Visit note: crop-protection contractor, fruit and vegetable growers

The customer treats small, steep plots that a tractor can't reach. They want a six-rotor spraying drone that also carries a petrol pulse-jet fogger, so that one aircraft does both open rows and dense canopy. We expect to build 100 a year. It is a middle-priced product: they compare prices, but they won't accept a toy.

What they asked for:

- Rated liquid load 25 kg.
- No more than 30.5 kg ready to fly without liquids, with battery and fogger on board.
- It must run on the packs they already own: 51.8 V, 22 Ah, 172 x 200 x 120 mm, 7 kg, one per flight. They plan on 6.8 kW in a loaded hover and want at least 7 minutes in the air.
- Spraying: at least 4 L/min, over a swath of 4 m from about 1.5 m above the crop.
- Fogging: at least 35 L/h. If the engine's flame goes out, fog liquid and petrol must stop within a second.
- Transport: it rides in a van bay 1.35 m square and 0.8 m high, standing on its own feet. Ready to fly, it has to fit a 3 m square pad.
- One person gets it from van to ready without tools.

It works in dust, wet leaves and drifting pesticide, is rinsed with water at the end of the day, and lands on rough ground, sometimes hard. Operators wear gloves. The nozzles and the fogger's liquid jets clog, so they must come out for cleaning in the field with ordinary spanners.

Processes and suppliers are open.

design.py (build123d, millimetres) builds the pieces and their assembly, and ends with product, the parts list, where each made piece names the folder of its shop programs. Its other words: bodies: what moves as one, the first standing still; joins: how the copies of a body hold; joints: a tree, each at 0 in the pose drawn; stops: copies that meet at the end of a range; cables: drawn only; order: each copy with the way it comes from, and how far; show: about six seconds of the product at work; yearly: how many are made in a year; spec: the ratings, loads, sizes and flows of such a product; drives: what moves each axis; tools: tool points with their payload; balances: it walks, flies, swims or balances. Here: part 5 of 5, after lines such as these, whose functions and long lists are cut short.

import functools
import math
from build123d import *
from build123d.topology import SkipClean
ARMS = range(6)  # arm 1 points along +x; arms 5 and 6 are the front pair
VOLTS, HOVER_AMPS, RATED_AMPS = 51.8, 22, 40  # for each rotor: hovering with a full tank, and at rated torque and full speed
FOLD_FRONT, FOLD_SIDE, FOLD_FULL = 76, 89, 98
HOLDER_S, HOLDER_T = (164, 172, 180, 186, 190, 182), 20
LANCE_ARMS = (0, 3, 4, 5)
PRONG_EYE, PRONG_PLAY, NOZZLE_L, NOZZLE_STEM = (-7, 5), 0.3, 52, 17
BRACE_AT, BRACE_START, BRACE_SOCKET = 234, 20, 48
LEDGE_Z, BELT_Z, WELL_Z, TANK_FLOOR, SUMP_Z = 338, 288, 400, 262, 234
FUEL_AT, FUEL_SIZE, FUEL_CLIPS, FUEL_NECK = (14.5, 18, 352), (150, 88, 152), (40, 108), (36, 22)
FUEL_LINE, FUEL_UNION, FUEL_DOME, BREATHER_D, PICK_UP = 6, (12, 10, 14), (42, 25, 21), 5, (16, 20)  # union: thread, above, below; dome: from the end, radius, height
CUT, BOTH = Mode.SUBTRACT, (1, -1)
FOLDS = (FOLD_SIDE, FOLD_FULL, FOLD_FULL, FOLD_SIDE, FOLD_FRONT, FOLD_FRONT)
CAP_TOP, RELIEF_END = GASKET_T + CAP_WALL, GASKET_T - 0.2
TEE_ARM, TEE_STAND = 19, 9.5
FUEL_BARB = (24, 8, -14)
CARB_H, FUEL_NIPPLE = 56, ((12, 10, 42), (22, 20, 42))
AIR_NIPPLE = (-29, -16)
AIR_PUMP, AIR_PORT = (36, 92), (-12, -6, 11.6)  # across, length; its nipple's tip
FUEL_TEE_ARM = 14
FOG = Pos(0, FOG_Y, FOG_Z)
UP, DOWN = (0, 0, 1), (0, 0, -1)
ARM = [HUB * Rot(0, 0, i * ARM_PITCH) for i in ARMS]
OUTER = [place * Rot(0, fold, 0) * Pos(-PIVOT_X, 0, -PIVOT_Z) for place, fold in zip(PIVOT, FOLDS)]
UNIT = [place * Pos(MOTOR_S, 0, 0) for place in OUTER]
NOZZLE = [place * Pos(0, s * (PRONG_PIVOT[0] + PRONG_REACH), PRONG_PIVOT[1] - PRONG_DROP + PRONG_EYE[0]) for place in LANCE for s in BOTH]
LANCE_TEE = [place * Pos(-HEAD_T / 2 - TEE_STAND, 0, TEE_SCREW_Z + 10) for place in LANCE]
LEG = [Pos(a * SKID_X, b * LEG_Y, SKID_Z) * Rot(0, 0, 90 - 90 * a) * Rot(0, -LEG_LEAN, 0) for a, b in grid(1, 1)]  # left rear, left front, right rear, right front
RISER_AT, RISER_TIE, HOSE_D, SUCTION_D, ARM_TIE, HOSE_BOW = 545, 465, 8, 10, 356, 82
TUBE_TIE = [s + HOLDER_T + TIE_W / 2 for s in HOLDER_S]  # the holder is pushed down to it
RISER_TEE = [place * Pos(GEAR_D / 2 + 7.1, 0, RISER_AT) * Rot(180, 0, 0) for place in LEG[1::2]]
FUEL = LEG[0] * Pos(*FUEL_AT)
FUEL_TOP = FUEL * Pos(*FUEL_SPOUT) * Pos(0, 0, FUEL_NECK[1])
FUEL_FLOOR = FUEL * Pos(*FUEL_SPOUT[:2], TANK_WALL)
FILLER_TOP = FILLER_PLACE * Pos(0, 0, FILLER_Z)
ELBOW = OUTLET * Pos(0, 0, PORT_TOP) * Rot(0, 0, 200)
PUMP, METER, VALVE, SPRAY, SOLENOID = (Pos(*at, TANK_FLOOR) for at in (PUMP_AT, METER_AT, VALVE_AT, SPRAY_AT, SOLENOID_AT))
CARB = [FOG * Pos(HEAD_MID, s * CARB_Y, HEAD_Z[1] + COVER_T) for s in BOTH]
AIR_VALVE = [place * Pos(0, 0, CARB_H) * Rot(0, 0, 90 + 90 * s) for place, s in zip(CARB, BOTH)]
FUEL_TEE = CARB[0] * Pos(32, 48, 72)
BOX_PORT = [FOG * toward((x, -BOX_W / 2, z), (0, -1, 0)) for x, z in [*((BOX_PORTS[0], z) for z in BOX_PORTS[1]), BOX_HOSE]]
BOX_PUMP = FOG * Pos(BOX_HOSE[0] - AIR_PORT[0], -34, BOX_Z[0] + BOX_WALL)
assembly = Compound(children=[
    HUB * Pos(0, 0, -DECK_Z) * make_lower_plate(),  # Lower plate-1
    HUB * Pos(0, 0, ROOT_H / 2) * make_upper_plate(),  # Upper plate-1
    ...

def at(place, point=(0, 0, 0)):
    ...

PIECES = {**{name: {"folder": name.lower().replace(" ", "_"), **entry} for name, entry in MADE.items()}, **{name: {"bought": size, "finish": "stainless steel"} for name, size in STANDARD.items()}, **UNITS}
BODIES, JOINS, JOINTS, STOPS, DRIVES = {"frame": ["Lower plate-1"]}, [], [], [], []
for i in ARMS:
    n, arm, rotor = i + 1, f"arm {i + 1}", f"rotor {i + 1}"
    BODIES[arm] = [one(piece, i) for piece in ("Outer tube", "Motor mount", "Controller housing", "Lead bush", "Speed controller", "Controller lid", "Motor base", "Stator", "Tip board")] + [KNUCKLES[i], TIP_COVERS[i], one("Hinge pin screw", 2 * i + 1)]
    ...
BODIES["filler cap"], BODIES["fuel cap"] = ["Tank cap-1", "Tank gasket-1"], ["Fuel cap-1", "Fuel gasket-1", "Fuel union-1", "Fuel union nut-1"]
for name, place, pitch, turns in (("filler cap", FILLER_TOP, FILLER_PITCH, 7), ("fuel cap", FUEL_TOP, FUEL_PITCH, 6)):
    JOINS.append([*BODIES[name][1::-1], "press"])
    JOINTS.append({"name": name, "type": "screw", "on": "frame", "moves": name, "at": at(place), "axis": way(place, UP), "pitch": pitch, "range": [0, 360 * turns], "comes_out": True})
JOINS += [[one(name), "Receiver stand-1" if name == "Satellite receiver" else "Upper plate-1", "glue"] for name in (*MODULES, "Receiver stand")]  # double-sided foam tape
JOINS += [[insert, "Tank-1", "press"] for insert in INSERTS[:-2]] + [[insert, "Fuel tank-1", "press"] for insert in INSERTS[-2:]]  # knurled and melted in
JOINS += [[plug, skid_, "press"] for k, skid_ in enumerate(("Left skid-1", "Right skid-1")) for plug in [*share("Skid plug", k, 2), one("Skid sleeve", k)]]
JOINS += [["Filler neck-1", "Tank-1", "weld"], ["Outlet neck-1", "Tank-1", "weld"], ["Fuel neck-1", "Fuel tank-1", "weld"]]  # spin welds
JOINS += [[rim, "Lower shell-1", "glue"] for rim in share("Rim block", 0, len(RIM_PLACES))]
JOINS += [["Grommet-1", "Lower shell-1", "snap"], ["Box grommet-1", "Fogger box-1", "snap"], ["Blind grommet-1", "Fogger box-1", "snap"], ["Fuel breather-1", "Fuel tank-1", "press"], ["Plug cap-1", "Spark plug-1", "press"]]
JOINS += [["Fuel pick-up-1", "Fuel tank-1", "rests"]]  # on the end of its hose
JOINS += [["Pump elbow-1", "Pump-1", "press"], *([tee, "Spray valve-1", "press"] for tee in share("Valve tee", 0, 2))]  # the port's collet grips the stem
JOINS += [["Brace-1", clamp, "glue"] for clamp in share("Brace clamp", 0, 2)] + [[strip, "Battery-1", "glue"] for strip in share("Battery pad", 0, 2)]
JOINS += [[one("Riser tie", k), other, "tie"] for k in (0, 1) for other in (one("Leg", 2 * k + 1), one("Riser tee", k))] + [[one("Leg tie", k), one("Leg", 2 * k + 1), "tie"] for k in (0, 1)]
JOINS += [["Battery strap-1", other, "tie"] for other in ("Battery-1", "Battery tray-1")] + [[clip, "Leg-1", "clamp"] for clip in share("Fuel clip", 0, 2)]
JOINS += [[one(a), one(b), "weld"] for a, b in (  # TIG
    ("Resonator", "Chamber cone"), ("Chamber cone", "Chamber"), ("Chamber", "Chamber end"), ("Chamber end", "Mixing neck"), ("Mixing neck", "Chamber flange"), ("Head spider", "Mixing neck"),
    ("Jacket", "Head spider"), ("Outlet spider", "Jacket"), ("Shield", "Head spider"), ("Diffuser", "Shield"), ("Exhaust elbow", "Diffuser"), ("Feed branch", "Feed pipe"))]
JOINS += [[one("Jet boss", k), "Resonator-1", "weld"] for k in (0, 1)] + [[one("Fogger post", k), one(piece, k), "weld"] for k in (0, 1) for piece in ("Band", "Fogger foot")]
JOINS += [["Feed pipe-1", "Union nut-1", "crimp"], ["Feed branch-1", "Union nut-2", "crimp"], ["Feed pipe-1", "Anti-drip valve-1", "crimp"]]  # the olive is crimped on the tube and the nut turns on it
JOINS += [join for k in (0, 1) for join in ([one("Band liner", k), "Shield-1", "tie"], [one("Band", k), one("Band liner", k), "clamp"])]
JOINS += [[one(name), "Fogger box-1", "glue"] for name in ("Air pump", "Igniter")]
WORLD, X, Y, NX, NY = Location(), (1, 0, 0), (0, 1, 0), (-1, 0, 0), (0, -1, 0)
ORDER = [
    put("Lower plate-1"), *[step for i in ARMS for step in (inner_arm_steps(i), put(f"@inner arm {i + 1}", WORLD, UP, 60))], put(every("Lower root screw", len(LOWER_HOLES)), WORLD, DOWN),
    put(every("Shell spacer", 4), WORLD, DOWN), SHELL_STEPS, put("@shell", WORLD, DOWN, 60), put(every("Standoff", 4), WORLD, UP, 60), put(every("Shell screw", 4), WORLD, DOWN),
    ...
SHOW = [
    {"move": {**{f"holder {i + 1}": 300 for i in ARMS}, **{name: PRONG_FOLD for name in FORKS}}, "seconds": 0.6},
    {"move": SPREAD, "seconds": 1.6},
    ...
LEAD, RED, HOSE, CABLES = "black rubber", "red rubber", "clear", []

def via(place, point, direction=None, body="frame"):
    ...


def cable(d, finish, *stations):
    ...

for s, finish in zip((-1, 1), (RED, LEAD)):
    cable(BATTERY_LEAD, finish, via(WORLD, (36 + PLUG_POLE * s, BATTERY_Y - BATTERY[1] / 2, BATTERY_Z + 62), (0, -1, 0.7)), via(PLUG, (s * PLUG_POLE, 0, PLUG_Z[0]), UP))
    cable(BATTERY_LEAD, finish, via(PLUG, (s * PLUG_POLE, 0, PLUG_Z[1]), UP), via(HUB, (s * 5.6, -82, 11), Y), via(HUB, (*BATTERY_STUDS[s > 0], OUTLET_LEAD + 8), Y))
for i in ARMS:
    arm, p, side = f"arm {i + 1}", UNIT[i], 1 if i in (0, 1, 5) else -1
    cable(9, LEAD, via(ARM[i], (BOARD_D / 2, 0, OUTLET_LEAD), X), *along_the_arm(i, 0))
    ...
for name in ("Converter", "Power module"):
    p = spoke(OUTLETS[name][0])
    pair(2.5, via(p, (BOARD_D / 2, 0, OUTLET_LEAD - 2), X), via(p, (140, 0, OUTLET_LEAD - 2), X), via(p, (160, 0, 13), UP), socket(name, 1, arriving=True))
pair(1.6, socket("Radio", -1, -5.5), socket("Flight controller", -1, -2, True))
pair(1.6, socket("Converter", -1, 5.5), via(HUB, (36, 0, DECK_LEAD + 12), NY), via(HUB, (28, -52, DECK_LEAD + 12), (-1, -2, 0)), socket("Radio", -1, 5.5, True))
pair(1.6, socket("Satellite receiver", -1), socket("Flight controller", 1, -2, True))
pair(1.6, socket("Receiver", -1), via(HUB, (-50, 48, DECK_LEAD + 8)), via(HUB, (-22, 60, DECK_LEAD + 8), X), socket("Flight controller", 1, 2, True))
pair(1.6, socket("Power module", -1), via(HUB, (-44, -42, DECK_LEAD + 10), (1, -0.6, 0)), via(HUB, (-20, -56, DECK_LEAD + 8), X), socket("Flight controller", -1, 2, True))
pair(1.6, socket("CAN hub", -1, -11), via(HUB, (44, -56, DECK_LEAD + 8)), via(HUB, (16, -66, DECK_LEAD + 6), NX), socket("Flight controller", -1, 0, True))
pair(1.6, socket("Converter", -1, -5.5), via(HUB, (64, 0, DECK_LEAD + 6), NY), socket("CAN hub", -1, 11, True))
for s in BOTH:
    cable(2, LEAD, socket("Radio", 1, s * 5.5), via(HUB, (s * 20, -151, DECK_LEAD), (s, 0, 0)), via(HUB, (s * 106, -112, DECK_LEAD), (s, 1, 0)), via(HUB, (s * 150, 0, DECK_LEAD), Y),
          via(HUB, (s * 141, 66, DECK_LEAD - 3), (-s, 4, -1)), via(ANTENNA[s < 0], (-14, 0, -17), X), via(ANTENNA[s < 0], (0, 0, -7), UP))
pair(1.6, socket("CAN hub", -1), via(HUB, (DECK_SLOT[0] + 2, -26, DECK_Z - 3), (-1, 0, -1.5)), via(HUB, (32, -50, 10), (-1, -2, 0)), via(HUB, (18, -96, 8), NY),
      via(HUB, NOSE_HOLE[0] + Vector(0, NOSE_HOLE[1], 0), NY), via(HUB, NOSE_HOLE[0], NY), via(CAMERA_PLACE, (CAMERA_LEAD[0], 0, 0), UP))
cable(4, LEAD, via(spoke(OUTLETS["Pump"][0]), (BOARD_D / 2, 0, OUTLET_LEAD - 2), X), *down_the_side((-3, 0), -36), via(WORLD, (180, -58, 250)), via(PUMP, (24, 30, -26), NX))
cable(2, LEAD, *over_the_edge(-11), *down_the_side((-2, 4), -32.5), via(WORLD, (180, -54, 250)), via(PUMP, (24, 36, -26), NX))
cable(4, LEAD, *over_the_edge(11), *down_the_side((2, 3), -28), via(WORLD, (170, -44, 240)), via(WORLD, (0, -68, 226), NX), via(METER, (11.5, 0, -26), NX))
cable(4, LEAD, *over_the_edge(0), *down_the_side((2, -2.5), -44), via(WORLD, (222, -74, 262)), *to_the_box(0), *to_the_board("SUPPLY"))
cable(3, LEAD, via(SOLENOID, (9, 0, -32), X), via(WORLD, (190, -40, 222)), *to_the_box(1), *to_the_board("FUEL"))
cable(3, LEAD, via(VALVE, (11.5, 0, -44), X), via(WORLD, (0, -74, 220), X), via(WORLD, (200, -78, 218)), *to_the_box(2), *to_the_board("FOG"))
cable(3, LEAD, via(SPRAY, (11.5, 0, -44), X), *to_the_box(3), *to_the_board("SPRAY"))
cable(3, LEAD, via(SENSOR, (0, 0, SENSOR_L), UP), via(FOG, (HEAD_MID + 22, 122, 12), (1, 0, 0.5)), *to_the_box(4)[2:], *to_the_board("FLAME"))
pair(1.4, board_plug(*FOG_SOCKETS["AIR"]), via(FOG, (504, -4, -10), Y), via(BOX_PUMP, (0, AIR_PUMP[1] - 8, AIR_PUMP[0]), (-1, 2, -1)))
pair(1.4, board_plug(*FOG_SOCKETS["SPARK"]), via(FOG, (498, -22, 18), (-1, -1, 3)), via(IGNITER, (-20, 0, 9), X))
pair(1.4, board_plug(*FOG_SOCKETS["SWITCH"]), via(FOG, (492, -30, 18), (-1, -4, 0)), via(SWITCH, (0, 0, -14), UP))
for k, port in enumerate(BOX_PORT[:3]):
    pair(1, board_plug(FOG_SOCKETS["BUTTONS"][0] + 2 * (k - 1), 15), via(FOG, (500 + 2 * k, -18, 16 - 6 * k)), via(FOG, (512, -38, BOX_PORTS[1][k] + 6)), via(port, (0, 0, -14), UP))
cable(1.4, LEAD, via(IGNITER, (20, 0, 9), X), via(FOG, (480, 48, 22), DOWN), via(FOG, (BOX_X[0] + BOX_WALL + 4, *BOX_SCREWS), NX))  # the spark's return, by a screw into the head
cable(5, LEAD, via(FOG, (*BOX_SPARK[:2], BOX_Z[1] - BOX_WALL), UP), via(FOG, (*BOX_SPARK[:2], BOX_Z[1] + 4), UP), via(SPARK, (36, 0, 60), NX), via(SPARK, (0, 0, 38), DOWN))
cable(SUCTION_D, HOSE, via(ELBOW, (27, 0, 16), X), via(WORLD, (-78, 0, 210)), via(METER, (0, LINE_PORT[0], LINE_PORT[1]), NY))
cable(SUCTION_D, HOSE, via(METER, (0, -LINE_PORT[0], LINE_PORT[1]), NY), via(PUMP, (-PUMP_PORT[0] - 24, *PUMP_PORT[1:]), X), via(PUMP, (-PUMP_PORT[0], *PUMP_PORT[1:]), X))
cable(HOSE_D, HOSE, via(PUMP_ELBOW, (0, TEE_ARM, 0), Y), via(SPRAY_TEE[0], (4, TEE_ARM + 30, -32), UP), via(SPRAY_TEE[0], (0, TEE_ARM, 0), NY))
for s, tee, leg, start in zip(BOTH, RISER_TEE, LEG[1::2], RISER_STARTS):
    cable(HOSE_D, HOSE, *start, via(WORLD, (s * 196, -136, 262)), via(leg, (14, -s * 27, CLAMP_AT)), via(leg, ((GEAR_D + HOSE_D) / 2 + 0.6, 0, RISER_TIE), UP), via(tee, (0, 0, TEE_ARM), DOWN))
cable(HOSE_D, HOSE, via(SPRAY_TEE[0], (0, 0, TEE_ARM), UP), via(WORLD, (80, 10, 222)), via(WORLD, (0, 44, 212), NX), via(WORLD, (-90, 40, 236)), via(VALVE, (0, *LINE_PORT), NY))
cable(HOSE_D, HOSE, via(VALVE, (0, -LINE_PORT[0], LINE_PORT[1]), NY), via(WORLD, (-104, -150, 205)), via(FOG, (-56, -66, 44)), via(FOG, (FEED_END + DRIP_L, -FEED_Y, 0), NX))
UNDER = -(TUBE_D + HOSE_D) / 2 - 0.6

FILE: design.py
for k, i in enumerate(LANCE_ARMS):
    arm, p, front = f"arm {i + 1}", UNIT[i], FOLDS[i] == FOLD_FRONT
    tee, port = RISER_TEE[i in (3, 4)], (1 if front else -1) * (-1 if i in (3, 4) else 1)
    bow = HOSE_BOW * (1 if i in (3, 4) else -1)  # the slack that the spread arm takes up
    cable(HOSE_D, HOSE, via(tee, (0, port * TEE_ARM, 0), (0, port, 0)), via(ARM[i], (ARM_TIE - 30, 0, UNDER - 2), (1, 0, 0.15)), via(ARM[i], (ARM_TIE, 0, UNDER), (1, 0, -0.1)),
          via(OUTER[i], (44, 0.55 * bow, -62), (1, bow / 45, 0.5), arm), via(OUTER[i], (104, bow, -56), X, arm), via(OUTER[i], (HOLDER_S[i], 0, UNDER - 1), (1, 0, 0.1), arm), via(OUTER[i], (TUBE_TIE[i] + 8, 0, UNDER), X, arm), via(p, (-100, 0, -62), None, arm), via(LANCE_TEE[k], (0, 0, TEE_ARM), DOWN, arm))
    for j, (side, s) in enumerate(zip("ab", BOTH)):
        cable(HOSE_D, HOSE, via(LANCE_TEE[k], (0, s * TEE_ARM, 0), (0, s, 0), arm), via(NOZZLE[2 * k + j], (0, 0, NOZZLE_STEM + 4), DOWN, f"prong {i + 1}{side}"))

# Petrol, all in the open air: pick-up -> union -> solenoid under the tank -> tee -> both carburettors. Starting air: pump -> front air valve.
PETROL, NIPPLE_WAY = "#1f9be0 plastic", tuple(Vector(FUEL_NIPPLE[0]) - Vector(FUEL_NIPPLE[1]))
cable(FUEL_LINE, PETROL, via(FUEL_FLOOR, (0, 0, PICK_UP[1] + 8), UP), via(FUEL_TOP, (0, 0, CAP_TOP - FUEL_UNION[2]), UP))
cable(FUEL_LINE, PETROL, via(FUEL_TOP, (0, 0, CAP_TOP + FUEL_UNION[1]), UP), via(FUEL_TOP, (30, 6, 42), X), via(FUEL, (FUEL_SIZE[0] + 12, 70, FUEL_SIZE[2] - 10)), via(FUEL, (FUEL_SIZE[0] + 4, 50, -30)),
      via(LEG[0], (20, -26, BRACE_AT + 52)), via(SOLENOID, FUEL_BARB, NX))
cable(FUEL_LINE, PETROL, via(SOLENOID, (FUEL_BARB[0], -FUEL_BARB[1], FUEL_BARB[2]), X), via(LEG[0], (10, -70, BRACE_AT + 72), (1, -0.4, 0)), via(LEG[1], (36, 24, BRACE_AT)), via(FUEL_TEE, (0, FUEL_TEE_ARM, 0), NY))
cable(4, HOSE, via(FUEL_TEE, (0, 0, -FUEL_TEE_ARM), DOWN), via(CARB[0], FUEL_NIPPLE[1], NIPPLE_WAY))
cable(5, "#d8d23a plastic", via(FUEL_TEE, (0, -FUEL_TEE_ARM, 0), NY), via(CARB[1], FUEL_NIPPLE[1], NIPPLE_WAY))
cable(6, HOSE, via(BOX_PUMP, AIR_PORT, NY), via(BOX_PORT[3], (0, 0, -10), UP))
cable(10, "#8c9096 plastic", via(BOX_PORT[3], (0, 0, 18), UP), via(FOG, (436, -122, -20), (-1, 0.1, 0.9)), via(AIR_VALVE[1], (0, *AIR_NIPPLE), UP))
product = {
    "name": "Six-rotor spray drone with pulse-jet fogger",
    "yearly": 100,
    "pieces": PIECES,
    "bodies": BODIES,
    "joins": JOINS,
    "joints": JOINTS,
    "stops": STOPS,
    "drives": DRIVES,
    "balances": True,
    "cables": CABLES,
    "tools": [{"on": "Tank-1", "at": [0, 0, LEDGE_Z], "payload_kg": 25}],  # the rated load; this tank takes 18 L of it
    "spec": {
        "grams": 30500,
        "volts": VOLTS,
        "watts": round(len(ARMS) * HOVER_AMPS * VOLTS, -2),
        "loads": [{"joint": "rotor 1", "newton_metres": 8.5}, {"on": "Tank-1", "newtons": 245, "way": [0, 0, -1], "at": [0, -100, TANK_FLOOR]}],
        "flows": [{"of": "water", "bar": 0.03, "in": at(FILLER_TOP, (0, 0, -10)), "out": at(ELBOW, (25, 0, 16)), "bore": 2}],
    },
    "order": ORDER,
    "show": SHOW,
}
